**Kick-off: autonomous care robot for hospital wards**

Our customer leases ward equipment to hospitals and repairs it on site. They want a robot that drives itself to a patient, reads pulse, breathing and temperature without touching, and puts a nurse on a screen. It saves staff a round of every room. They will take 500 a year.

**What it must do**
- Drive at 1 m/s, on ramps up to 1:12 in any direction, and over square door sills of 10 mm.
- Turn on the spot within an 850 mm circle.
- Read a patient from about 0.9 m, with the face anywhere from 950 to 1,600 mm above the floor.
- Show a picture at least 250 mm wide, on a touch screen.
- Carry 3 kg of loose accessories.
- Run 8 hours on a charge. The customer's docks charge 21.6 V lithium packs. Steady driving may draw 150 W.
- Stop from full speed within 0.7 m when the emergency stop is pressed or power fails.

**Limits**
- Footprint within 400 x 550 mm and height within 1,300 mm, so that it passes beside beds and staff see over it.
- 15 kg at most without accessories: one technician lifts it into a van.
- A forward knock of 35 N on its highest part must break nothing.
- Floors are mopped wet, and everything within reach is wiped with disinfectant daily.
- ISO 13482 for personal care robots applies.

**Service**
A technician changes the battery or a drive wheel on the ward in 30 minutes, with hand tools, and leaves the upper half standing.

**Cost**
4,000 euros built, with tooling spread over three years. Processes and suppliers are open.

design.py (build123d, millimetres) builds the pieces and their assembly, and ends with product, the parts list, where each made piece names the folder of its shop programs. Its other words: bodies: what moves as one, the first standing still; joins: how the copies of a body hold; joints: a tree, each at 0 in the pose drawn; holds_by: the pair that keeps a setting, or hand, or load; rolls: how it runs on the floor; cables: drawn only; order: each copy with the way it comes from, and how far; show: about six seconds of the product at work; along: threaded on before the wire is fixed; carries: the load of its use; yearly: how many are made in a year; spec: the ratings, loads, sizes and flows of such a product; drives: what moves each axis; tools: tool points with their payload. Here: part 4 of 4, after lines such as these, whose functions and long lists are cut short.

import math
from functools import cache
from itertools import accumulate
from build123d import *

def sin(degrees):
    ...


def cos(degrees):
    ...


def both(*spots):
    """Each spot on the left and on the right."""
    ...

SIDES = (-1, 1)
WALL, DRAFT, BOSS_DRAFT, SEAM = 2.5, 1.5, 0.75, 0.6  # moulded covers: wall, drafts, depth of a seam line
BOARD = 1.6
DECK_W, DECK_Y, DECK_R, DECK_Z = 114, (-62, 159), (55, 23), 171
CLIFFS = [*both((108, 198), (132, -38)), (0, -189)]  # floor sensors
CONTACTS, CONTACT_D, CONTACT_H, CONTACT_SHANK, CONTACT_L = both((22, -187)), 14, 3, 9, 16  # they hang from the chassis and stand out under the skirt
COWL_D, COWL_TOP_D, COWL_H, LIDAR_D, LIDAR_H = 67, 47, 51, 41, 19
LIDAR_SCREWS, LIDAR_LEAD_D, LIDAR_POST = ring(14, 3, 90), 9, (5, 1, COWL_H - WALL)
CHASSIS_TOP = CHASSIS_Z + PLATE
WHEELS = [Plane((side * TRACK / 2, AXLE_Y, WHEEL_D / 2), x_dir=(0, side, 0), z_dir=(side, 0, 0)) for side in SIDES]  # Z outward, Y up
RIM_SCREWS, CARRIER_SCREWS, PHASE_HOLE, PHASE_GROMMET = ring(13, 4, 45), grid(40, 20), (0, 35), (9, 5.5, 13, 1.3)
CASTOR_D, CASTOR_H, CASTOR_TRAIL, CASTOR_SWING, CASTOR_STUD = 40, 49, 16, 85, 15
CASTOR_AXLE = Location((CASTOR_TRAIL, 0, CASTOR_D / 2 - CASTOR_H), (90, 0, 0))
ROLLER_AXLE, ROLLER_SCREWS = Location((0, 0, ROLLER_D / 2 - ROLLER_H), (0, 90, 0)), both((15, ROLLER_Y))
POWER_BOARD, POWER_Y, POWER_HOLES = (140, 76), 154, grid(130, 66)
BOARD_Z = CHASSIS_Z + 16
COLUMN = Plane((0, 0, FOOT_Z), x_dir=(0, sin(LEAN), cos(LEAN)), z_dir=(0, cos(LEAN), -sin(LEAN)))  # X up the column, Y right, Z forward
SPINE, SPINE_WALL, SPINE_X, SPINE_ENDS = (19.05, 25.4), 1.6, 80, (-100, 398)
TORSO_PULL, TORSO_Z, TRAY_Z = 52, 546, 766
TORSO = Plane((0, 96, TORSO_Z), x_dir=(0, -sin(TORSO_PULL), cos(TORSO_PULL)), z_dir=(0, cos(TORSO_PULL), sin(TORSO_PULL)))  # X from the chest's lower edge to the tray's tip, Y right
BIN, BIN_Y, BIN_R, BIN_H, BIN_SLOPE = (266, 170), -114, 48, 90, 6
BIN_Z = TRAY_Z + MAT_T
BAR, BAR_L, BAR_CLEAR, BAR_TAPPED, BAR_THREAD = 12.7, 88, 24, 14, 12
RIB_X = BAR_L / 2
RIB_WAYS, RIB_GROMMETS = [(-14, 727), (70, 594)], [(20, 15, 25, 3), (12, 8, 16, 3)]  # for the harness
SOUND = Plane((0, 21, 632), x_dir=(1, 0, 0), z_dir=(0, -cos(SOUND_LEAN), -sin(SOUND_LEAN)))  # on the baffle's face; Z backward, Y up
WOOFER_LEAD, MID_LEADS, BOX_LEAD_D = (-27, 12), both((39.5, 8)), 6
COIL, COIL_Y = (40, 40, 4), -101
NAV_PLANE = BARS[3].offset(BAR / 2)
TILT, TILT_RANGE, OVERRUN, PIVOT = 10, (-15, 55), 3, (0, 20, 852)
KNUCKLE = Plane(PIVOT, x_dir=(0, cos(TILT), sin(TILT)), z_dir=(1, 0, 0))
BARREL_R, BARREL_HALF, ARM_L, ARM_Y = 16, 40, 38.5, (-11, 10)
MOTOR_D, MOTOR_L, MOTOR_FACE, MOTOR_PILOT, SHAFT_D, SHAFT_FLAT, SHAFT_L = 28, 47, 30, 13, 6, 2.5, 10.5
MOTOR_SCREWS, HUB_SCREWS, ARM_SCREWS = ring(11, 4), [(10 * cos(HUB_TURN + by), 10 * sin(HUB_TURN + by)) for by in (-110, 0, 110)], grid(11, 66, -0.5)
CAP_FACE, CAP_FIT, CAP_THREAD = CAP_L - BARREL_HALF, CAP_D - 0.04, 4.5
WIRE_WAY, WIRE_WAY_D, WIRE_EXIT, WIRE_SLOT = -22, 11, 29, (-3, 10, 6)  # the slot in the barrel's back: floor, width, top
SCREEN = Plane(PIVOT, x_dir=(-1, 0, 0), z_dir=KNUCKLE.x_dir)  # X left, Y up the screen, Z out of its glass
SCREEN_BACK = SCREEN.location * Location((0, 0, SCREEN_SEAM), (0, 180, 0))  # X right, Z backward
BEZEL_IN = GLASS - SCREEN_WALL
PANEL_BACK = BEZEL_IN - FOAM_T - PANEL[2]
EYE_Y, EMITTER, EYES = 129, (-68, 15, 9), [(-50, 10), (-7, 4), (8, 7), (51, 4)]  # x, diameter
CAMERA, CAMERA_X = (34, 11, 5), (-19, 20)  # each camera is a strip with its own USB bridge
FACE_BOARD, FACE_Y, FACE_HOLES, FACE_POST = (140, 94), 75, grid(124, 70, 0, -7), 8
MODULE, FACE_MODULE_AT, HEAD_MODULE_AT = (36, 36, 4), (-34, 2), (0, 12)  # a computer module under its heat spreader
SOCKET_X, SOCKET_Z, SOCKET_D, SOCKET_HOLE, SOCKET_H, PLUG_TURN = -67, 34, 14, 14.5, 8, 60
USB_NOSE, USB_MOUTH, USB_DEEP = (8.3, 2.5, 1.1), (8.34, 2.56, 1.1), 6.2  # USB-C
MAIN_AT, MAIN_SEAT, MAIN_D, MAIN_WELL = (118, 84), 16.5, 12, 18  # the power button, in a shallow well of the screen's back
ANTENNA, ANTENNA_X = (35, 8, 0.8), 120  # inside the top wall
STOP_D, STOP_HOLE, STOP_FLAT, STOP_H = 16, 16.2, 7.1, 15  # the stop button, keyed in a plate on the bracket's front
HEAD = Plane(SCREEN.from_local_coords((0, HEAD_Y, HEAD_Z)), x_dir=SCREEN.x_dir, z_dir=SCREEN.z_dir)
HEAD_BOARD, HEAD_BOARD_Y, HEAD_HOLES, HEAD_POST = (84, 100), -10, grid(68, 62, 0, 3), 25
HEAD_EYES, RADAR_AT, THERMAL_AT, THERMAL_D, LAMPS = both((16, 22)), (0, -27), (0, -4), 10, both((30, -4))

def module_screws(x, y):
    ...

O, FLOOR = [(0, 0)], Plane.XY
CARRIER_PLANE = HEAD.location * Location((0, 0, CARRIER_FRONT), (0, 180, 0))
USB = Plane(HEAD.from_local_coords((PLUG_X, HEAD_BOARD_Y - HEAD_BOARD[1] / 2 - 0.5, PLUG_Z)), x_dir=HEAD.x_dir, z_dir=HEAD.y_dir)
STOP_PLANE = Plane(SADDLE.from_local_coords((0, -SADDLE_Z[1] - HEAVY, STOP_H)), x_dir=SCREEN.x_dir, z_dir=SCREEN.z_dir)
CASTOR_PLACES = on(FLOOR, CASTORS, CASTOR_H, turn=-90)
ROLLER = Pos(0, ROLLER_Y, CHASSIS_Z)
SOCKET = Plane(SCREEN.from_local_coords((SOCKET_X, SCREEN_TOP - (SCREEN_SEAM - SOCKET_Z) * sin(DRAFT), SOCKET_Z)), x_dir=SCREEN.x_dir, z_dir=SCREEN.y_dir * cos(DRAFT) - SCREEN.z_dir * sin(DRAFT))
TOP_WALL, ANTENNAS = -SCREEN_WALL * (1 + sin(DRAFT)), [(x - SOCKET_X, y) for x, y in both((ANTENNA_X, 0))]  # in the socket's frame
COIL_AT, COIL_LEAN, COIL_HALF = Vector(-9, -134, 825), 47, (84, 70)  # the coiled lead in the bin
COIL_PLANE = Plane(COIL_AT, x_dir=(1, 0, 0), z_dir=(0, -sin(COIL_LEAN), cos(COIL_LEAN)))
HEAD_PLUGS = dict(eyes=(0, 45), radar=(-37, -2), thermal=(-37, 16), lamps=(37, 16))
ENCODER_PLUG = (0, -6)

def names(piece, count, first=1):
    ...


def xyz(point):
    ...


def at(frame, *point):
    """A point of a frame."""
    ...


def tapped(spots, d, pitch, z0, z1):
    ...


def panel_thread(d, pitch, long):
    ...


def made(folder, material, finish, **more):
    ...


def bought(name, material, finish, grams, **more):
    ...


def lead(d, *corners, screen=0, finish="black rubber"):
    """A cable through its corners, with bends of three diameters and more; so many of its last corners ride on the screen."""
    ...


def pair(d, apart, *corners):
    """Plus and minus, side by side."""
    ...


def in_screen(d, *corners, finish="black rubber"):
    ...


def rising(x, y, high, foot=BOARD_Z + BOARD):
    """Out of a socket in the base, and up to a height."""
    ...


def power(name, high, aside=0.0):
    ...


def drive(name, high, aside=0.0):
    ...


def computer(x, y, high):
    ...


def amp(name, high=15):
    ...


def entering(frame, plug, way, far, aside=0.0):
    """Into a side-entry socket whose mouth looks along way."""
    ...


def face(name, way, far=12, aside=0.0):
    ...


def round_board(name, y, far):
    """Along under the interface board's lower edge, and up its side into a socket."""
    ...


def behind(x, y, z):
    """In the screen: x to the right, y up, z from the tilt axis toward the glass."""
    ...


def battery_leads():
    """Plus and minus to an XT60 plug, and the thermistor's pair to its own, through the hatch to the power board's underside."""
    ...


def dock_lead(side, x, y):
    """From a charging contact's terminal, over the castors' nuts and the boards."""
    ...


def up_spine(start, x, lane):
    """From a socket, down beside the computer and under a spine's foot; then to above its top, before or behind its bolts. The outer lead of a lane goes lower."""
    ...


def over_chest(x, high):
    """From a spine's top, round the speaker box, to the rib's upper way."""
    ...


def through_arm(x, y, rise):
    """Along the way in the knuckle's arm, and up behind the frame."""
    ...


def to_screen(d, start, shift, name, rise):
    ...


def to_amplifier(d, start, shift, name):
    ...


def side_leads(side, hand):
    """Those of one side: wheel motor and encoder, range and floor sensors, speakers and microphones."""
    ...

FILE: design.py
def camera_leads():
    """Each makes a hairpin behind the screen's top edge."""
    for k, (x, deep) in enumerate(((EYES[0][0], 5), (CAMERA_X[0] - 13, 5), (CAMERA_X[1] + 13, 5), (EYES[3][0] - 2, 3))):
        corner, mouth = face("cameras", (0, 1), 8, 3 * k - 4.5)
        z = 24.5 + 1.2 * k
        hairpin = [(x, EYE_Y + 3, BEZEL_IN - deep), (x, EYE_Y + 4, z), (76, EYE_Y + 4, z), (76, EYE_Y - 3, z), (SCREEN.to_local_coords(corner).X, EYE_Y - 3, z)]
        yield in_screen(1, *(at(SCREEN, *point) for point in hairpin), corner, mouth, finish=FLEX)


def antenna_lead(side):
    """Behind the interface board's top edge, and round its side to the computer's own socket."""
    x, y, top = FACE_MODULE_AT[0] - 15, FACE_Y + FACE_MODULE_AT[1] + 7 + 2 * side, ARM_L + 2.5
    start, edge = at(SOCKET, side * (ANTENNA_X - 14) - SOCKET_X, 0, TOP_WALL - ANTENNA[2]), -FACE_BOARD[0] / 2 - 2.5
    corners = [(side * (ANTENNA_X - 14), 124, 29), (edge, 124, 29 + side), (edge, y, 29), (edge, y, top), (x, y, top), (x, y, ARM_L - 1)]
    return in_screen(1, start, *(at(SCREEN, *corner) for corner in corners))


def head_lead(start, name, way, aside=0.0):
    """From a module, through the carrier and round the head board's edge."""
    mouth = entering(CARRIER_PLANE * Pos(0, HEAD_BOARD_Y, HEAD_POST), HEAD_PLUGS[name], way, 13, aside)
    return in_screen(1, *(at(CARRIER_PLANE, *point) for point in start), mouth[0] + HEAD.z_dir * (HEAD_POST + BOARD + 2 - start[-1][2]), *mouth, finish=FLEX)


def coiled():
    """The head's lead: down the screen's back, four turns in the bin, and up again to the angled plug."""
    spot = lambda body, point, way: [body, xyz(point), xyz(Vector(way).normalized())]
    turns = []
    for k in range(1, 32):
        angle, (a, b) = 90 + 45 * k, (half - 0.75 * k for half in COIL_HALF)
        turns.append(spot("frame", at(COIL_PLANE, a * cos(angle), b * sin(angle), 0), COIL_PLANE.y_dir * b * cos(angle) - COIL_PLANE.x_dir * a * sin(angle)))
    down = [spot("screen", at(USB, 0, 0, -58), -HEAD.y_dir), spot("screen", behind(6, 88, 4), -SCREEN.y_dir - RIGHT * 0.5), spot("frame", (-14, -40, 919), (-0.5, -1, -0.1))]
    outlet = RIGHT * cos(PLUG_TURN) + SCREEN.z_dir * sin(PLUG_TURN)
    up = [spot("frame", (-14, -88, 886), (-0.5, 0.6, 0.7)), spot("frame", (-24, -42, 913), (0.1, 1, 0.1)), spot("screen", behind(-12, 95, 4), SCREEN.y_dir), spot("screen", behind(4, 138, -2), SCREEN.y_dir + RIGHT),
          spot("screen", at(SOCKET, 0, 0, SOCKET_H + 12) - outlet * 20, outlet)]
    return {"d": 4.5, "finish": "white plastic", "through": down + turns + up}


GREY, BLACK, WHITE, ALU, ZINC = "#3b3d3f plastic", "#1b1c1d plastic", "white plastic", "aluminium", "zinc steel"
SHELL, SHEET, BAR_STOCK = "PC-ABS", "aluminium 5052-H32", "aluminium 6061-T6"
CASTOR = "twin-wheel castor 40, M8 x 15, 25 kg"
STATOR = "outrunner stator 88 x 14, 18 slots, wound for 21.6 V 50 W, 0.7 N m/A"
WHEEL_BEARING = "ball bearing 6001-2RS C3 12 x 28 x 8"  # the pressed rings take up most of its play
ROLLER_UNIT = "fixed castor 25 x 13, plate 40 x 18, 20 kg"
GEAR_MOTOR = "brushless planetary gear motor 28 mm, 12 V, 264:1, stall torque 4.5 N m, rated 3, Hall sensors"
# Machine screws without a locking nut are set with thread locker.
SCREWS = {"ISO7380 M3x5": ["Hub screw"], "ISO7380 M3x6": ["Board screw", "Interface screw", "Head board screw"], "ISO7380 M3x10": ["Range sensor screw", "Stop screw"], "ISO7380 M4x8": ["Yoke screw", "Clip screw"], "ISO7380 M4x12": ["Foot screw"],
          "ISO7380 M4x10": ["Battery screw", "Skirt screw", "Nose castor screw", "Box screw", "Arm screw", "Stem screw"], "ISO7380 M4x16": ["Bin screw"], "ISO7380 M5x12": ["Bar screw"], "ISO7380 M5x16": ["Bracket screw"], "ISO7380 M5x30": ["Spine bolt"], "ISO7380 M5x55": ["Rib bolt"],
          "ISO4762 M2x5": ["Encoder screw"], "ISO4762 M2x6": ["Module screw"], "ISO4762 M2.5x10": ["Motor screw"], "ISO4762 M2.5x60": ["Lidar screw"], "ISO4762 M3x18": ["Camera screw"], "ISO4762 M4x16": ["Carrier screw", "Saddle screw"], "ISO10642 M4x8": ["Rim screw"],
          "TAPPING 2.2x6.5": ["Amplifier screw", "Bezel screw"], "TAPPING 2.9x9.5": ["Speaker screw", "Frame screw"], "TAPPING 2.9x13": ["Baffle screw"], "TAPPING 2.9x16": ["Skid screw"], "TAPPING 3.5x16": ["Tower screw", "Chest screw", "Neck screw"], "TAPPING 3.5x25": ["Column screw", "Tray screw"],
          "CLINCH M4": ["Chassis nut", "Foot nut", "Yoke nut", "Frame nut", "Clip nut"], "STANDOFF M3x16": ["Board post"], "STANDOFF M3x8": ["Frame post"], "STANDOFF M3x25": ["Head post"], "ISO4032 M8": ["Castor nut"], "ISO7040 M5": ["Spine nut"], "ISO4032 M4": ["Contact nut"],
          "ISO7089 M8": ["Castor washer"], "ISO7089 M5": ["Spine washer"], "ISO4026 M3x6": ["Cap screw"], "ISO2338 2x8": ["Bar dowel"]}
MODULE_THREADS = tapped(module_screws(0, 0), 2, 0.4, 0, 4)

PIECES = {
    "Chassis plate": made("chassis_plate", SHEET, ALU),
    "Sill skid": made("sill_skid", "acetal (POM)", BLACK),
    "Battery tray": made("battery_tray", SHEET, ALU),
    "Battery pad": made("battery_pad", "foam", "black foam"),
    "Motor bracket": made("motor_bracket", BAR_STOCK, ALU),
    "Wheel cover": made("wheel_cover", SHEET, ALU),
    "Stator carrier": made("stator_carrier", BAR_STOCK, ALU),
    "Axle": made("axle", "stainless steel 303", "bright steel"),
    "Rim": made("rim", BAR_STOCK, ALU),
    "Tyre": made("tyre", "rubber NR", "black rubber"),
    "Spine bracket": made("spine_bracket", SHEET, ALU),
    "Spine": made("spine", "aluminium 6063-T6", ALU),
    "Base shell": made("base_shell", SHELL, GREY),
    "Skirt": made("skirt", SHELL, BLACK),
    "Nose window": made("nose_window", "PC", "#0c0c10 smoked plastic"),
    "Lidar cowl": made("lidar_cowl", SHELL, GREY),
    "Charging contact": made("charging_contact", "brass C360", "nickel", threads=[{"male": True, "d": 4, "pitch": 0.7, "from": [0, 0, 1.5], "to": [0, 0, CONTACT_L]}]),
    "Column front": made("column_front", SHELL, GREY),
    "Column back": made("column_back", SHELL, GREY),
    "Rib": made("rib", SHEET, ALU),
    "Cross bar": made("cross_bar", BAR_STOCK, ALU),
    "Spacer": made("spacer", BAR_STOCK, ALU),
    "Speaker box": made("speaker_box", "ABS", BLACK),
    "Baffle": made("baffle", "ABS", BLACK),
    "Chest shell": made("chest_shell", SHELL, GREY),
    "Back shell": made("back_shell", SHELL, "#2a2c2c plastic"),
    "Speaker cloth": made("speaker_cloth", "fabric", "#2a2c2c fabric"),
    "Tray mat": made("tray_mat", "rubber EPDM", "black rubber"),
    "Bin": made("bin", "ABS", "#111213 plastic"),
    "Yoke": made("yoke", SHEET, ALU),
    "Neck front": made("neck_front", "PC", "#1b1c1d smoked plastic"),
    "Neck back": made("neck_back", SHELL, GREY),
    "Sensor hub": made("sensor_hub", "stainless steel 303", "bright steel"),
    "Drive hub": made("drive_hub", "stainless steel 420", "ground steel"),
    "Knuckle": made("knuckle", BAR_STOCK, "#1b1c1d paint"),
    "Knuckle cap": made("knuckle_cap", BAR_STOCK, ALU),
    "Screen back": made("screen_back", SHELL, "#2c2e2f plastic"),
    "Screen frame": made("screen_frame", SHEET, ALU),
    "Bezel": made("bezel", SHELL, BLACK),
    "Head bracket": made("head_bracket", BAR_STOCK, "#1b1c1d paint"),
    "Sensor carrier": made("sensor_carrier", SHEET, ALU),
    "Head back": made("head_back", SHELL, WHITE),
    "Head front": made("head_front", SHELL, WHITE),
    "Head window": made("head_window", "PC", "#0c0c10 smoked plastic"),
    **{name: made(name.lower().replace(" ", "_"), "FR4", "green") for name in ("Power board", "Drive board", "Encoder board", "Amplifier board", "Interface board", "Head board")},
    "Spine sleeve": made("spine_sleeve", BAR_STOCK, ALU),
    "Lidar post": made("lidar_post", "aluminium 6063-T6", ALU),
    "Display tape": made("display_tape", "foam", "black foam"),
    "Base cover": made("base_cover", SHELL, GREY),
    "Spine grommet": made("spine_grommet", "rubber EPDM", "black rubber"),
    "Bearing spacer": made("bearing_spacer", "stainless steel 303", "bright steel"),
    "Clutch collar": made("clutch_collar", "stainless steel 303", "bright steel"),
    "Display pad": made("display_pad", "foam", "black foam"),
    "Range mask": made("range_mask", "PA12", BLACK),
    "Camera hood": made("camera_hood", "PA12", BLACK),
    "Head shade": made("head_shade", "foam", "black foam"),
    "Stop plate": made("stop_plate", SHEET, "#1b1c1d paint"),
    "Navigation computer": bought("single-board computer, six ARM cores, IMU, CAN and heat sink, 12 V 10 W", "FR4", "black anodised aluminium", 110),
    "Interface computer": bought("computer module, four ARM cores, Wi-Fi on two U.FL sockets, with heat spreader, 5 V 4 W", "FR4", ALU, 16),
    "Head processor": bought("vision computer module, USB, with heat spreader, 5 V 4 W", "FR4", ALU, 16),
    "Antenna": bought("self-adhesive Wi-Fi antenna 35 x 8, with coaxial lead and U.FL plug", "FR4", BLACK, 0.6),
    "Battery": bought("lithium-ion battery pack 6S3P 18650, 21.6 V 10.5 Ah, with protection and balancing board, thermistor and XT60 plug", "ABS V0", "blue plastic", 1060),
    "Range sensor": bought("time-of-flight range sensor, I2C, 3.3 V", "ABS", BLACK, 4, threads=tapped([(-5, 0)], 3, 0.5, 0, 6)),
    "Proximity sensor": bought("infrared proximity sensor 9 mm, 3.3 V", "ABS", BLACK, 2),
    "Lidar": bought("360 degree lidar, 12 m, 5 V 1 W", "PC", BLACK, 45, threads=tapped(LIDAR_SCREWS, 2.5, 0.45, 0, 7)),
    "Castor stem": bought(CASTOR, ZINC, ZINC, 14.7, threads=[{"male": True, "d": 8, "pitch": 1.25, "from": [0, 0, 0], "to": [0, 0, CASTOR_STUD]}]),
    "Castor hood": bought(CASTOR, "pa6", BLACK, 17.2),
    "Castor left wheel": bought(CASTOR, "pa6", BLACK, 8.7),
    "Castor right wheel": bought(CASTOR, "pa6", BLACK, 8.7),
    "Nose castor fork": bought(ROLLER_UNIT, ZINC, ZINC, 18.5),
    "Nose castor wheel": bought(ROLLER_UNIT, "pa6", BLACK, 6.9),
    "Stator core": bought(STATOR, "electrical steel M270-35A", "dark grey steel", 297),
    "Stator winding": bought(STATOR, "copper", "copper", 165),
    "Magnet rotor": bought("outrunner rotor ring 99 x 14, 20 neodymium magnets N40H, 1.5 thick", "steel", "bright steel", 153),
    "Encoder magnet": bought("diametric disc magnet 6 x 2.5 for an angle encoder, magnetised across, neodymium N35H", "neodymium magnet", "nickel", 0.53),
    "Wheel bearing outer ring": bought(WHEEL_BEARING, "bearing steel 100Cr6", "bright steel", 15),
    "Wheel bearing inner ring": bought(WHEEL_BEARING, "bearing steel 100Cr6", "bright steel", 7),
    "Preload washer": bought("wave spring washer for bearing 6001, 27.6 x 23 x 0.3, 40 N", "spring steel", "bright steel", 0.4, flexible=True),  # drawn at its working height
    "Friction ring": bought("PTFE-faced sprung friction ring 10 x 11.5 x 6, 1.2 N m", "spring steel", "bright steel", 0.5, flexible=True),
    "Clutch ring": bought("spring steel tolerance ring 10 x 11.5 x 6.5, slips at 3.5 N m", "spring steel", "bright steel", 0.5, flexible=True),
    "Contact insulator": bought("nylon shoulder washer M4, 10 x 1, spigot 6 x 2", "PA6", WHITE, 0.11),
    "Axle circlip": bought("shaft circlip DIN 471 12 x 1, groove 11.5 x 1.1", "spring steel", "blackened steel", 0.5, flexible=True),
    "Tilt bearing outer ring": bought("ball bearing 6700-2RS 10 x 15 x 4", "bearing steel 100Cr6", "bright steel", 1.2),
    "Tilt bearing inner ring": bought("ball bearing 6700-2RS 10 x 15 x 4", "bearing steel 100Cr6", "bright steel", 0.8),
    "Tilt gear motor": bought(GEAR_MOTOR, "steel", "bright steel", 145, threads=tapped(MOTOR_SCREWS, 2.5, 0.45, 0, -5)),
    "Tilt output shaft": bought(GEAR_MOTOR, "steel", "bright steel", 4.5),
    "Subwoofer": bought("slim subwoofer loudspeaker 66 x 66 x 24, 8 ohm, 10 W", ZINC, BLACK, 135),
    "Midrange speaker": bought("midrange loudspeaker driver, 40 square, 18 deep, 8 ohm, 5 W", ZINC, BLACK, 44),
    "Tweeter": bought("dome tweeter loudspeaker 16 mm with filter capacitor, 8 ohm, 2 W", "ABS", BLACK, 5),
    "Passive radiator": bought("passive radiator 44 x 22", "rubber", "black rubber", 6),
    "Navigation camera": bought("depth and colour camera module, USB, 5 V 2 W", "aluminium", "black anodised aluminium", 45, threads=tapped(both((BAR_CLEAR, 0)), 3, 0.5, 0, 6)),
    "Charging coil": bought("Qi wireless charging coil with ferrite and driver, 12 V 10 W", "ferrite", "copper", 20),
    "Stop switch": bought("emergency stop switch 16 mm with a flat, 30 mm mushroom, turn to release, two normally closed contacts, 24 V 2 A", "PA6", "red plastic", 16, threads=panel_thread(STOP_D, 1, 10)),
    "Main switch": bought("momentary push switch 12 mm, 24 V 0.1 A", "PA6", BLACK, 2.5, threads=panel_thread(MAIN_D, 0.75, 8)),
    "Main switch nut": bought("panel nut M12 x 0.75", "brass", "nickel", 1, threads=tapped(O, MAIN_D, 0.75, 0, 2)),
    "Ring terminal": bought("bare ring terminal 2.5 mm2, M4", "copper, tinned", "tin", 1.2),
    "Harness clip": bought("nylon P-clip 7 mm, 10 wide, M4, black", "pa6", BLACK, 0.7),
    "Stop pin": bought("hardened dowel pin 4 m6 x 12, steel, ISO 8734", "hardened steel, 60 HRC", "ground steel", 1.18),
    "Switch nut": bought("slotted ring nut M16 x 1", "brass", "nickel", 2.4, threads=tapped(O, STOP_D, 1, 0, 3)),
    "Touch display": bought("13.3 inch IPS display module, two-lane eDP, with capacitive touch panel, 12 V 5 W", "glass", "#0a0b0e plastic", 480),

    "Depth camera": bought("time-of-flight depth camera module, 90 degrees, 5 m, USB, 5 V", "PC", "#14161c plastic", 8),
    "Wide camera": bought("13 MP camera module, 95 degrees, USB, 5 V", "PC", "#14161c plastic", 3),
    "Portrait camera": bought("13 MP autofocus camera module, 60 degrees, USB, 5 V", "PC", "#14161c plastic", 3.5),
    "Light sensor": bought("ambient light sensor module", "PC", "#14161c plastic", 0.5),
    "Microphone": bought("digital MEMS microphone module with gasket", "FR4", "black rubber", 0.3),
    "Accessory socket": bought("round USB-C panel socket, M14 x 1", "PA6", "#2c2e2f plastic", 7, threads=panel_thread(SOCKET_D, 1, 9)),
    "Socket nut": bought("panel nut M14 x 1", "brass", "nickel", 2.4, threads=tapped(O, SOCKET_D, 1, 0, 3)),
    **{name: bought(f"push-in rubber grommet for a {hole} mm hole, {hole} x {bore}, {panel} mm panel", "rubber", "black rubber", grams, flexible=True)
       for name, (hole, bore, _, panel), grams in (("Upper grommet", RIB_GROMMETS[0], 1.5), ("Lower grommet", RIB_GROMMETS[1], 0.7), ("Motor grommet", PHASE_GROMMET, 0.4))},
    "Cable bush": bought("nylon cable bush for an 11 mm hole, 11 x 9 x 12", "PA6", BLACK, 0.4),
    "Angled plug": bought("right-angle USB-C plug, moulded on its lead", "PVC", WHITE, 18),
    "Head socket": bought("USB-C receptacle, 16 pins, for a board", "stainless steel 304", "bright steel", 0.6),
    "Head plug": bought("straight USB-C plug, moulded on its lead", "PVC", WHITE, 8),
    "Pulse camera": bought("colour camera module, global shutter, 3.3 V", "PC", BLACK, 9, threads=MODULE_THREADS),
    "Infrared camera": bought("940 nm camera module, global shutter, 3.3 V", "PC", BLACK, 9, threads=MODULE_THREADS),
    "Radar": bought("60 GHz radar module, 3.3 V", "PC", BLACK, 8, threads=MODULE_THREADS),
    "Thermal sensor": bought("thermal array sensor module 32 x 24, 3.3 V", "steel", "bright steel", 5, threads=MODULE_THREADS),
    "Infrared lamp": bought("940 nm LED module with lens, 0.3 W", "aluminium", "clear", 2),
    "Cuff": bought("blood-pressure cuff in its pouch", "fabric", "#343432 fabric", 120, prop=True),
    **{name: {"bought": size} for size, users in SCREWS.items() for name in users},
    "Head screw": {"bought": "TAPPING 2.9x13", "finish": "blackened steel"},
}


def wheel_body(k):
    return [*(f"{piece}-{k}" for piece in ("Axle", "Bearing spacer", "Axle circlip", "Rim", "Magnet rotor", "Tyre", "Encoder magnet")), *names("Rim screw", 4, 4 * k - 3), *names("Wheel bearing inner ring", 2, 2 * k - 1)]


def wheel_joins(k):
    pairs = [("Stator core", "Stator carrier", "glue"), ("Magnet rotor", "Rim", "glue"), ("Tyre", "Rim", "glue"), ("Encoder magnet", "Axle", "glue"), ("Axle circlip", "Axle", "snap")]
    return [*([f"{a}-{k}", f"{b}-{k}", how] for a, b, how in pairs), *([ring, f"Axle-{k}", "press"] for ring in names("Wheel bearing inner ring", 2, 2 * k - 1)), [f"Wheel bearing outer ring-{2 * k - 1}", f"Stator carrier-{k}", "press"]]


def each(copies, holder, how):
    return [[copy, holder, how] for copy in copies]


def put(copies, way=None, travel=30):
    copies = [copies] if isinstance(copies, str) else copies
    return {"put": copies, "from": xyz(Vector(way).normalized()), "travel": travel} if way is not None else {"put": copies}


def group(name, *steps):
    return {"group": name, "steps": list(steps)}


def sided(piece, count, travel, way=1):
    """Copies that alternate left and right go in from their own side."""
    return [put(names(piece, count)[k::2], (way * side, 0, 0), travel) for k, side in enumerate(SIDES)]


def wheel_steps(k):
    out, one = WHEELS[k - 1].z_dir, lambda piece: f"{piece}-{k}"
    bearing = lambda n: [f"Wheel bearing outer ring-{n}", f"Wheel bearing inner ring-{n}"]
    return [group(f"rotor {k}", put(one("Rim")), put(one("Magnet rotor"), -out, 30), put(one("Tyre"), out, 35)),
            group(f"axle {k}", put(one("Axle")), put(bearing(2 * k), -out, 35), put(one("Bearing spacer"), -out, 25)),
            group(f"wheel {k}", put(one("Stator carrier")), put([one("Stator core"), one("Stator winding")], out, 25), put(one("Preload washer"), out, 15), put(f"@axle {k}", out, 40),
                  put(bearing(2 * k - 1), -out, 16), put(one("Axle circlip"), -out, 10), put(one("Encoder magnet"), -out, 6), put(f"@rotor {k}", out, 35), put(names("Rim screw", 4, 4 * k - 3), out, 12),
                  put(one("Wheel cover"), -out, 15), put(one("Motor grommet"), -out, 8), put(one("Motor bracket"), -out, 15), put(names("Carrier screw", 4, 4 * k - 3), -out, 22), put(one("Encoder board"), -out, 8), put(names("Encoder screw", 2, 2 * k - 1), -out, 8)),
            put(f"@wheel {k}", -UP, 90)]


def castor_step(k):
    return put([f"Castor stem-{k}", f"Castor hood-{k}", f"Castor left wheel-{k}", f"Castor right wheel-{k}"], -UP, 25)


UP, RIGHT, AHEAD = Vector(0, 0, 1), Vector(1, 0, 0), Vector(0, 1, 0)
SCREEN_PARTS = ["Depth camera-1", "Wide camera-1", "Portrait camera-1", "Light sensor-1", *names("Microphone", 4)]
HEAD_SENSORS = ["Pulse camera-1", "Infrared camera-1", "Radar-1", "Thermal sensor-1"]

ORDER = [
    put("Chassis plate-1"), put(names("Chassis nut", 12), UP, 8), put(names("Board post", 12), -UP, 20), put(names("Proximity sensor", 5), UP, 10),
    put(names("Contact insulator", 2), -UP, 6), put(names("Contact insulator", 2, 3), UP, 6), put(names("Charging contact", 2), -UP, 20), put(names("Contact nut", 2), UP, 12), put(names("Ring terminal", 2), UP, 12), put(names("Contact nut", 2, 3), UP, 12),
    *wheel_steps(1), *wheel_steps(2), put(names("Bracket screw", 4), UP, 20),
    put(names("Castor washer", 2), -UP, 8), *map(castor_step, (1, 2)), put(names("Castor nut", 2), UP, 20), put("Sill skid-1", -UP, 50), put(names("Skid screw", 3), UP, 18),
    put(["Nose castor fork-1", "Nose castor wheel-1"], -UP, 10), put(names("Nose castor screw", 2), -UP, 14),
    put(names("Range sensor", 6), UP, 10), put(names("Range sensor screw", 6), -UP, 14), put("Range mask-1", AHEAD, 20),
    put(["Power board-1", "Drive board-1", "Navigation computer-1"], UP, 15), put(names("Board screw", 12), UP, 10),
    *[step for k, side in enumerate(SIDES, 1) for step in (
        group(f"spine {k}", put(f"Spine bracket-{k}"), put(names("Foot nut", 4)[k - 1::2], UP, 8), put(f"Spine-{k}", -RIGHT * side, 10), put(names("Spine sleeve", 4)[k - 1::2], -RIGHT * side, 22),
              put(names("Spine bolt", 4)[k - 1::2], RIGHT * side, 35), put(names("Spine washer", 4)[k - 1::2], -RIGHT * side, 12), put(names("Spine nut", 4)[k - 1::2], -RIGHT * side, 12),
              put(f"Spine grommet-{k}", -COLUMN.x_dir, 10), put(f"Spine grommet-{k + 2}", COLUMN.x_dir, 10)),
        put(f"@spine {k}", UP, 30))],
    put(names("Foot screw", 4), -UP, 16),
    put("Battery pad-1", -UP, 10), put("Battery-1", -UP, 30), put("Battery tray-1", -UP, 30), put(names("Battery screw", 4), -UP, 12),
    group("speaker", put("Baffle-1"), put(["Subwoofer-1", *names("Midrange speaker", 2), *names("Tweeter", 2), *names("Passive radiator", 2)], SOUND.z_dir, 30), put(names("Speaker screw", 12), SOUND.z_dir, 10)),
    group("yoke", put("Yoke-1"), *sided("Yoke nut", 4, 6, -1), put("Clip nut-1", -AHEAD, 6), put("Harness clip-1", AHEAD, 30), put("Clip screw-1", AHEAD, 30)),
    *(group(f"bar {k}", put(f"Cross bar-{k}"), put(names("Bar dowel", 2, 2 * k - 3), -RIGHT, 10)) for k in range(2, 7)),
    group("torso frame", put("Rib-1"), *(put(f"@bar {k}", RIGHT, 10) for k in range(2, 7)), put("Rib-2", RIGHT, 10), *sided("Bar screw", 8, 16), *sided("Upper grommet", 2, 8), put("Lower grommet-1", RIGHT, 8),
          put("@yoke", UP, 70), *sided("Yoke screw", 4, 12)),
    *sided("Spacer", 4, 22, -1), put("Cross bar-1", COLUMN.z_dir, 20), put("Rib bolt-1", -RIGHT, 60), put("Rib bolt-2", RIGHT, 60),
    put("@torso frame", COLUMN.x_dir, 130), put("Rib bolt-3", -RIGHT, 60), put("Rib bolt-4", RIGHT, 60),
    put("Column front-1", COLUMN.z_dir, 40), put("Column back-1", -COLUMN.z_dir, 45), put(names("Column screw", 2), -COLUMN.z_dir, 35),
    # The base closes round the finished column, and opens again for service. The lidar is plugged in while its cover stands in front of the robot.
    put("Skirt-1", -UP, 150), put(names("Skirt screw", 6), -UP, 40), {"put": ["Base shell-1"], "path": [[0, 0, 4], [0, -25, 88], [0, -300, 0]]},
    group("base cover", put("Base cover-1"), {"put": ["Nose window-1"], "path": [[0, -6, 0], [0, 0, -45]]}, put(names("Lidar post", 3), UP, 20), put("Lidar cowl-1", UP, 60), put("Lidar-1", UP, 10), put(names("Lidar screw", 3), -UP, 130)),
    {"put": ["@base cover"], "path": [[0, 0, 2.6], [0, 4, 8], [0, 300, 0]]}, put(names("Tower screw", 8), -UP, 160),
    put("Speaker box-1", SOUND.z_dir, 50), put(names("Box screw", 2), SOUND.z_dir, 35), put("@speaker", SOUND.z_dir, 30), put(names("Baffle screw", 4), SOUND.z_dir, 14),
    put("Amplifier board-1", -SOUND.z_dir, 25), put(names("Amplifier screw", 4), -SOUND.z_dir, 10),
    group("chest", put("Chest shell-1"), put("Charging coil-1", -UP, 20)), put("@chest", UP, 330),
    group("camera", put("Navigation camera-1"), put("Camera hood-1", AHEAD, 6)), put("@camera", AHEAD, 45), put(names("Camera screw", 2), -AHEAD, 22),
    group("back", put("Back shell-1"), put("Speaker cloth-1", -TORSO.z_dir, 90)),
    put("@back", -TORSO.z_dir, 120), put([*names("Tray screw", 2), *names("Chest screw", 2)], -TORSO.z_dir, 55),
    group("cap", put("Knuckle cap-1"), put("Friction ring-1", -RIGHT, 8), put("Encoder board-3", RIGHT, 6), put(names("Encoder screw", 2, 5), RIGHT, 8)),
    group("knuckle", put("Knuckle-1"), put("Cable bush-1", KNUCKLE.x_dir, 30), put(["Tilt gear motor-1", "Tilt output shaft-1"], -RIGHT, 95), put(names("Motor screw", 4), RIGHT, 12), put(["Tilt bearing outer ring-1", "Tilt bearing inner ring-1"], RIGHT, 14), put("@cap", -RIGHT, 20), put("Cap screw-1", KNUCKLE.x_dir, 30)),
    group("sensor hub", put("Sensor hub-1"), put("Encoder magnet-3", RIGHT, 6)), group("clutch", put("Clutch collar-1"), put("Clutch ring-1", -RIGHT, 8), put("Drive hub-1", -RIGHT, 18)),
    put("@knuckle", UP, 40), put("@sensor hub", -RIGHT, 20), put(names("Hub screw", 3), -RIGHT, 8), put("Stop pin-1", RIGHT, 16), put("@clutch", RIGHT, 20), put(names("Hub screw", 3, 4), RIGHT, 8),
    put("Neck front-1", AHEAD, 70), put("Neck back-1", UP * 0.8 - AHEAD, 45), put(names("Neck screw", 2), -AHEAD, 25),
    group("interface", put("Interface board-1"), put("Interface computer-1", SCREEN.z_dir, 8)),
    group("screen back", put("Screen back-1"), put("Accessory socket-1", SOCKET.z_dir, 14), put("Socket nut-1", -SOCKET.z_dir, 10),
          put("Main switch-1", -SCREEN.z_dir, 16), put(["Main switch nut-1", *names("Antenna", 2)], SCREEN.z_dir, 22)),
    group("screen frame", put("Screen frame-1"), put(names("Frame nut", 2), -SCREEN.y_dir, 6), put(names("Frame post", 4), SCREEN.z_dir, 10), put("@interface", -SCREEN.z_dir, 20), put(names("Interface screw", 4), -SCREEN.z_dir, 10)),
    put("@screen back", SCREEN.z_dir, 40), put("@screen frame", SCREEN.z_dir, 40), put([*names("Arm screw", 4), *names("Frame screw", 4)], SCREEN.z_dir, 14),
    put("Head bracket-1", SCREEN.y_dir, 25), put(names("Saddle screw", 2), SCREEN.y_dir, 34),
    group("stop", put("Stop plate-1"), put("Stop switch-1", SCREEN.z_dir, 28), put("Switch nut-1", -SCREEN.z_dir, 25)), put("@stop", SCREEN.z_dir, 28), put(names("Stop screw", 2), SCREEN.z_dir, 14),
    # The screen's leads are plugged in from the front, through the frame's bays and over its top edge, before the bezel closes it; those of the bezel's own parts have loops that let it stand 150 off.
    # With the screen set upright, a straight driver reaches the lower screws beside the neck and over the tray.
    group("bezel", put("Bezel-1"), put("Display tape-1", -SCREEN.z_dir, 8), put(["Touch display-1", *SCREEN_PARTS], -SCREEN.z_dir, 12), put("Display pad-1", -SCREEN.z_dir, 8)), put("@bezel", SCREEN.z_dir, 30), put(names("Bezel screw", 6), -SCREEN.z_dir, 46),
    group("sensors", put("Sensor carrier-1"), put(names("Head post", 4), HEAD.z_dir, 30), put([*HEAD_SENSORS, *names("Infrared lamp", 2)], HEAD.z_dir, 10), put(names("Module screw", 8), -HEAD.z_dir, 8)),
    put("@sensors", HEAD.y_dir, 15), put(names("Stem screw", 2), HEAD.y_dir, 14),
    group("head board", put("Head board-1"), put(["Head processor-1", "Head socket-1"], -HEAD.z_dir, 8)), put("@head board", -HEAD.z_dir, 15), put(names("Head board screw", 4), -HEAD.z_dir, 10),
    group("head front", put("Head front-1"), put("Head window-1", HEAD.z_dir, 6), put("Head shade-1", -HEAD.z_dir, 20)), put("@head front", HEAD.z_dir, 50), put("Head back-1", -HEAD.z_dir, 35), put(names("Head screw", 4), -HEAD.z_dir, 30),
    put("Head plug-1", -HEAD.y_dir, 12), {"put": ["Angled plug-1"], "path": [xyz(SOCKET.z_dir * (USB_DEEP + 0.5)), xyz(RIGHT * 40)]},
    put("Tray mat-1", UP, 8), put("Bin-1", -AHEAD, 220), put(names("Bin screw", 2), UP, 22), put("Cuff-1", UP + AHEAD * -0.5, 130),
]

SCREEN_BODY = [*(f"{piece}-1" for piece in ("Knuckle", "Knuckle cap", "Cap screw", "Cable bush", "Friction ring", "Tilt bearing outer ring", "Tilt gear motor", "Stop pin", "Screen back", "Main switch", "Main switch nut", "Screen frame", "Interface board", "Interface computer", "Bezel", "Touch display", "Display tape", "Accessory socket", "Socket nut", "Angled plug",
                                            "Display pad", "Head bracket", "Stop plate", "Stop switch", "Switch nut", "Sensor carrier", "Head board", "Head processor", "Head socket", "Head back", "Head front", "Head window", "Head shade", "Head plug")),
               "Encoder board-3", *names("Encoder screw", 2, 5), *SCREEN_PARTS, *HEAD_SENSORS,
               *(copy for piece, count in (("Antenna", 2), ("Motor screw", 4), ("Arm screw", 4), ("Frame screw", 4), ("Frame nut", 2), ("Frame post", 4), ("Interface screw", 4), ("Bezel screw", 6), ("Saddle screw", 2), ("Stop screw", 2), ("Stem screw", 2),
                                           ("Head post", 4), ("Module screw", 8), ("Infrared lamp", 2), ("Head board screw", 4), ("Head screw", 4)) for copy in names(piece, count))]
CASTOR_NAMES = ("left castor", "right castor")
CASTOR_WHEELS = [(f"{name} wheel {n}", f"Castor {hand} wheel-{k}") for k, name in enumerate(CASTOR_NAMES, 1) for n, hand in ((1, "left"), (2, "right"))]

# Rails. Battery 21.6 V, by an XT60 plug (30 A) through the power board's 15 A fuse, its gauge and its two soft-starting main transistors, which the power button works through that board's own controller; 12.7 A at the peak.
#   The dock's charger gives 3 A, up to 25.6 V, through the two contacts, a 5 A fuse, a diode that keeps them dead, and the charge transistor, ahead of the main ones: it charges when off, too.
#   The controller reads the pack's current, volts and thermistor and the dock's volts, ends the charge, and reports through the drive board to the navigation computer.
#   Motor rail 21.6 V 8 A: by XT30 plugs (15 A) straight to the drive board, so that braking energy goes back into the pack.
#   Three converters of 12 V 3 A: navigation computer and screen (2.5 A); amplifier (2.3 A); charging coil, tilt motor and stop loop (2.6 A).
#   5 V 3 A on the interface board: interface computer, cameras and, fused at 2 A, the head. 3.3 V on each board for its logic.
# Wheel motors: a bridge of 3 A each on the drive board, 5 mm phase leads. Shunts in two phases let the controller hold 2.9 A (2 N m), and 5.3 A (3.7 N m) for a moment; the bridge trips at 6.3 A.
#   Wheel encoders, range and proximity sensors: the drive board's inputs.
# Tilt motor and tilt encoder: a bridge limited to 1.4 A and an input on the interface board, leads through the knuckle's arm.
# Stop. The button has two contacts: one feeds the coils of all three relays, the other holds a line at ground. Either, or the drive board's watchdog, clears a latch that only the power button sets again.
#   The latch itself shuts off both wheel bridges and drops the relays at once, as a loss of power does. The wheels' windings then lie on resistors, which brake at 2 m/s2 from 1 m/s (it tips at 2.7); the friction ring holds the screen.
#   The controller reads both contacts, and won't drive if they disagree; the watchdog resets it.
# No fans. Lidar and navigation camera: the navigation computer. Speakers: the amplifier. Head sensors and lamps: the head board, which reports over the coiled USB lead.
# Screen supply, with the cores of stop and power button, and its data link rise in the left spine; amplifier and camera leads in the right one.
# A cable of several cores is drawn as one, without its plugs, and leads that share a socket end side by side in it
FLEX, TWIN = "#b8752a plastic", (SOUND.x_dir + SOUND.y_dir) * 0.6
CABLES = [
    *battery_leads(),
    lead(1.6, *power("dock", 84, 3), *rising(POWER_HOLES[1][0], POWER_Y + POWER_HOLES[1][1], 84, BOARD_Z + BOARD + 1.7)[::-1], finish="green rubber"),  # ground to the chassis
    *(dock_lead(side, *spot) for side, spot in zip(SIDES, CONTACTS)),
    *pair(3, (2.5, 0, 0), *power("motors", 102), *drive("supply", 102)[::-1]),
    lead(3, *power("logic", 96), *drive("logic", 96)[::-1]),
    lead(3, *power("computer", 98), *computer(36, -13, 98)[::-1]),
    lead(2.5, *computer(-36, 12, 94), *drive("link", 94)[::-1]),
    lead(3, *rising(0, 0, 140, DECK_Z + COWL_H), (-14, -165, 134), (26, -165, 120), *computer(36, 12, 116)[::-1]),  # the lidar's, with a loop in the tail
    lead(1.6, *rising(*CLIFFS[4], 112, CHASSIS_TOP + 6), *drive("left_floor", 112, 2)[::-1]),
    *side_leads(-1, "left"), *side_leads(1, "right"),
    to_screen(3.8, power("screen", 102), -1.5, "supply", 24),
    to_screen(3, computer(-36, -6, 98), 1.8, "link", 19),
    to_amplifier(3, power("torso", 105), -2.5, "supply"),
    to_amplifier(2.2, computer(36, -6, 92), 3, "signal"),
    lead(2.5, *up_spine(computer(36, 4, 94), SPINE_X - 3, 1), *over_chest(SPINE_X - 3, 0), (16, *RIB_WAYS[0]), *(at(NAV_PLANE, 16, -8.2, z) for z in (-26, 0))),
    in_screen(1.8, at(STOP_PLANE, 2.75, -4.4, -23), *(at(SCREEN, x, 135.5, z) for x, z in ((2.75, 27), (74, 27), (74, 40.5))), *face("stop", (0, 1), 17), finish="yellow rubber"),  # slack, so that the plate comes off
    in_screen(1.6, at(SCREEN_BACK, MAIN_AT[0] - 3, MAIN_AT[1], MAIN_SEAT - 10.5), at(SCREEN_BACK, MAIN_AT[0] - 16, MAIN_AT[1], MAIN_SEAT - 10.5), *face("button", (-1, 0), 18)),
    *map(antenna_lead, SIDES),
    lead(2, *amp("coil", 16), (RIB_X - 5, 65, 668), (RIB_X - 5, 48, 702), (RIB_X - 5, 10, 724), *rising(0, COIL_Y + 12, TRAY_Z - WALL - COIL[2], 743)),
    *pair(1.2, TWIN, *amp("low", 15), *(at(SOUND, *WOOFER_LEAD, z) for z in (-51, -17)), at(SOUND, -20, 9, -17)),
    in_screen(2.6, at(KNUCKLE, 0, 1.4, MOTOR_FACE - MOTOR_L - 1.3), at(KNUCKLE, 12, 1.4, WIRE_WAY + 1.8), *through_arm(WIRE_WAY + 1.8, 1.4, 20.5), *round_board("motor", 20.5, 21)),
    in_screen(1.6, at(KNUCKLE, 0, -ENCODER_PLUG[1], CAP_FACE + BOARD), at(KNUCKLE, 0, -ENCODER_PLUG[1], WIRE_WAY - 0.5), at(KNUCKLE, 11, 1.8, WIRE_WAY - 1.6), *through_arm(WIRE_WAY - 1.6, 1.8, 18), *round_board("angle", 18, 24)),
    in_screen(2.4, *(behind(*point) for point in ((128, 62, PANEL_BACK - 1.2), (128, -35, 41.5), (104, -35, 41.5))), *face("display", (-1, 0), 38)),  # with a loop behind the panel
    in_screen(2, at(SOCKET, 0, 0, -9), face("head", (0, 1))[1]),
    *camera_leads(),
    *(head_lead([(x, y - 1, 0), (x, y - 1, 12)], "eyes", (0, 1), x / 8) for x, y in HEAD_EYES),
    *(head_lead([(x, y - 1, 0), (x, y - 1, 12)], name, (-1, 0)) for name, (x, y) in (("radar", RADAR_AT), ("thermal", THERMAL_AT))),
    *(head_lead([(x + math.copysign(7, x), y, -0.8), (1.5 * x, y, -0.8), (1.5 * x, y, 17 if x < 0 else 8)], "lamps", (1, 0), x / 30) for x, y in LAMPS),
    coiled(),
    lead(4, *(at(COIL_PLANE, 12, COIL_HALF[1] + out, up) for out, up in ((7, -9), (7, 4.5), (-30, 4.5), (-30, -9)))),
    lead(2, at(TORSO, 16, 108, -18.5), at(COLUMN, 310, 108, 0), at(COLUMN, 310, 99, 0)),  # a cord at the column's side
]

product = {
    "name": "Care robot",
    "yearly": 500,
    "pieces": PIECES,
    "bodies": {"frame": ["Chassis plate-1"], "left wheel": wheel_body(1), "right wheel": wheel_body(2), "screen": SCREEN_BODY, "nose castor": ["Nose castor wheel-1"],
               **{name: [f"Castor hood-{k}"] for k, name in enumerate(CASTOR_NAMES, 1)},
               **{body: [copy] for body, copy in CASTOR_WHEELS}},
    "joins": [*wheel_joins(1), *wheel_joins(2), *each([*names("Chassis nut", 12), *names("Board post", 12)], "Chassis plate-1", "press"), ["Battery pad-1", "Chassis plate-1", "glue"], *each(names("Range sensor", 6), "Range mask-1", "glue"),
              *([copy, f"Spine-{k % 2 + 1}", "press"] for k, copy in enumerate(names("Spine grommet", 4))), ["Column front-1", "Column back-1", "press"], ["Camera hood-1", "Navigation camera-1", "glue"], *([pin, f"Cross bar-{k // 2 + 2}", "press"] for k, pin in enumerate(names("Bar dowel", 10))),
              *([nut_copy, f"Spine bracket-{k % 2 + 1}", "press"] for k, nut_copy in enumerate(names("Foot nut", 4))), *each([*names("Yoke nut", 4), "Clip nut-1"], "Yoke-1", "press"),
              *each([*names("Frame nut", 2), *names("Frame post", 4)], "Screen frame-1", "press"), *each(names("Head post", 4), "Sensor carrier-1", "press"), *each(names("Proximity sensor", 5), "Chassis plate-1", "glue"),
              ["Nose window-1", "Base cover-1", "glue"], *each([*names("Tweeter", 2), *names("Passive radiator", 2)], "Baffle-1", "glue"), *each(["Charging coil-1", "Tray mat-1"], "Chest shell-1", "glue"), ["Speaker cloth-1", "Back shell-1", "glue"],
              ["Cuff-1", "Bin-1", "rests"], ["Cable bush-1", "Knuckle-1", "glue"], ["Tilt bearing outer ring-1", "Knuckle-1", "press"], ["Friction ring-1", "Knuckle cap-1", "press"], ["Encoder magnet-3", "Sensor hub-1", "glue"],
              *each(["Tilt bearing inner ring-1", "Tilt output shaft-1"], "Drive hub-1", "glue"),  # retaining compound
              *each(["Drive hub-1", "Clutch collar-1"], "Clutch ring-1", "press"), *each(names("Antenna", 2), "Screen back-1", "glue"), ["Display pad-1", "Touch display-1", "glue"],
              ["Interface computer-1", "Interface board-1", "solder"], ["Touch display-1", "Display tape-1", "glue"], *each(["Display tape-1", *SCREEN_PARTS], "Bezel-1", "glue"),
              *each(names("Infrared lamp", 2), "Sensor carrier-1", "glue"), *each(["Head processor-1", "Head socket-1"], "Head board-1", "solder"), ["Head window-1", "Head front-1", "glue"], ["Head shade-1", "Head window-1", "glue"],
              ["Angled plug-1", "Accessory socket-1", "press"], ["Head plug-1", "Head socket-1", "press"]],  # the sockets' own springs hold these plugs
    "joints": [*({"name": name, "type": "hinge", "on": "frame", "moves": name, "at": xyz(wheel.origin), "axis": [-1, 0, 0]} for name, wheel in zip(("left wheel", "right wheel"), WHEELS)),
               {"name": "tilt", "type": "hinge", "on": "frame", "moves": "screen", "at": list(PIVOT), "axis": [1, 0, 0], "range": [limit - TILT for limit in TILT_RANGE], "holds_by": ["Friction ring-1", "Sensor hub-1"]},
               {"name": "nose castor", "type": "hinge", "on": "frame", "moves": "nose castor", "at": xyz((ROLLER * ROLLER_AXLE).position), "axis": [-1, 0, 0]},
               *({"name": name, "type": "hinge", "on": "frame", "moves": name, "at": xyz(place.position), "axis": [0, 0, 1]} for name, place in zip(CASTOR_NAMES, CASTOR_PLACES)),
               *({"name": f"{name} wheel {n}", "type": "hinge", "on": name, "moves": f"{name} wheel {n}", "at": xyz((place * CASTOR_AXLE).position), "axis": [-1, 0, 0]} for name, place in zip(CASTOR_NAMES, CASTOR_PLACES) for n in (1, 2))],
    "drives": [*({"joint": name, "by": [f"Stator core-{k}", f"Magnet rotor-{k}"], "rated": 2, "peak": 3.7, "speed": 917} for k, name in enumerate(("left wheel", "right wheel"), 1)),
               {"joint": "tilt", "by": ["Tilt gear motor-1", "Tilt output shaft-1"], "rated": 3, "peak": 3.5, "speed": 60}],
    "tools": [{"on": "Bin-1", "at": [0, BIN_Y, BIN_Z + 2], "payload_kg": 3}],
    "rolls": {"along": [0, 1, 0], "wheels": [["left wheel", "Tyre-1"], ["right wheel", "Tyre-2"], *map(list, CASTOR_WHEELS)]},
    "cables": CABLES,
    "order": ORDER,
    "show": [{"move": {"roll": 600}, "seconds": 2}, {"move": {"tilt": 45}, "seconds": 1.2}, {"move": {"tilt": -25}, "seconds": 1.4}, {"move": {"tilt": 0}, "seconds": 0.6}, {"move": {"roll": 0}, "seconds": 1.8}],
    "carries": [{"on": ["Bin-1"], "newtons": 30}],
    "spec": {"grams": 12900, "size": [350, 450, None], "volts": 21.6, "watts": 150, "run_hours": 8,
             "loads": [{"on": "Head back-1", "newtons": 35, "way": [0, 1, 0]}]},  # a knock: three times the push that tips the robot on to its nose castor
}
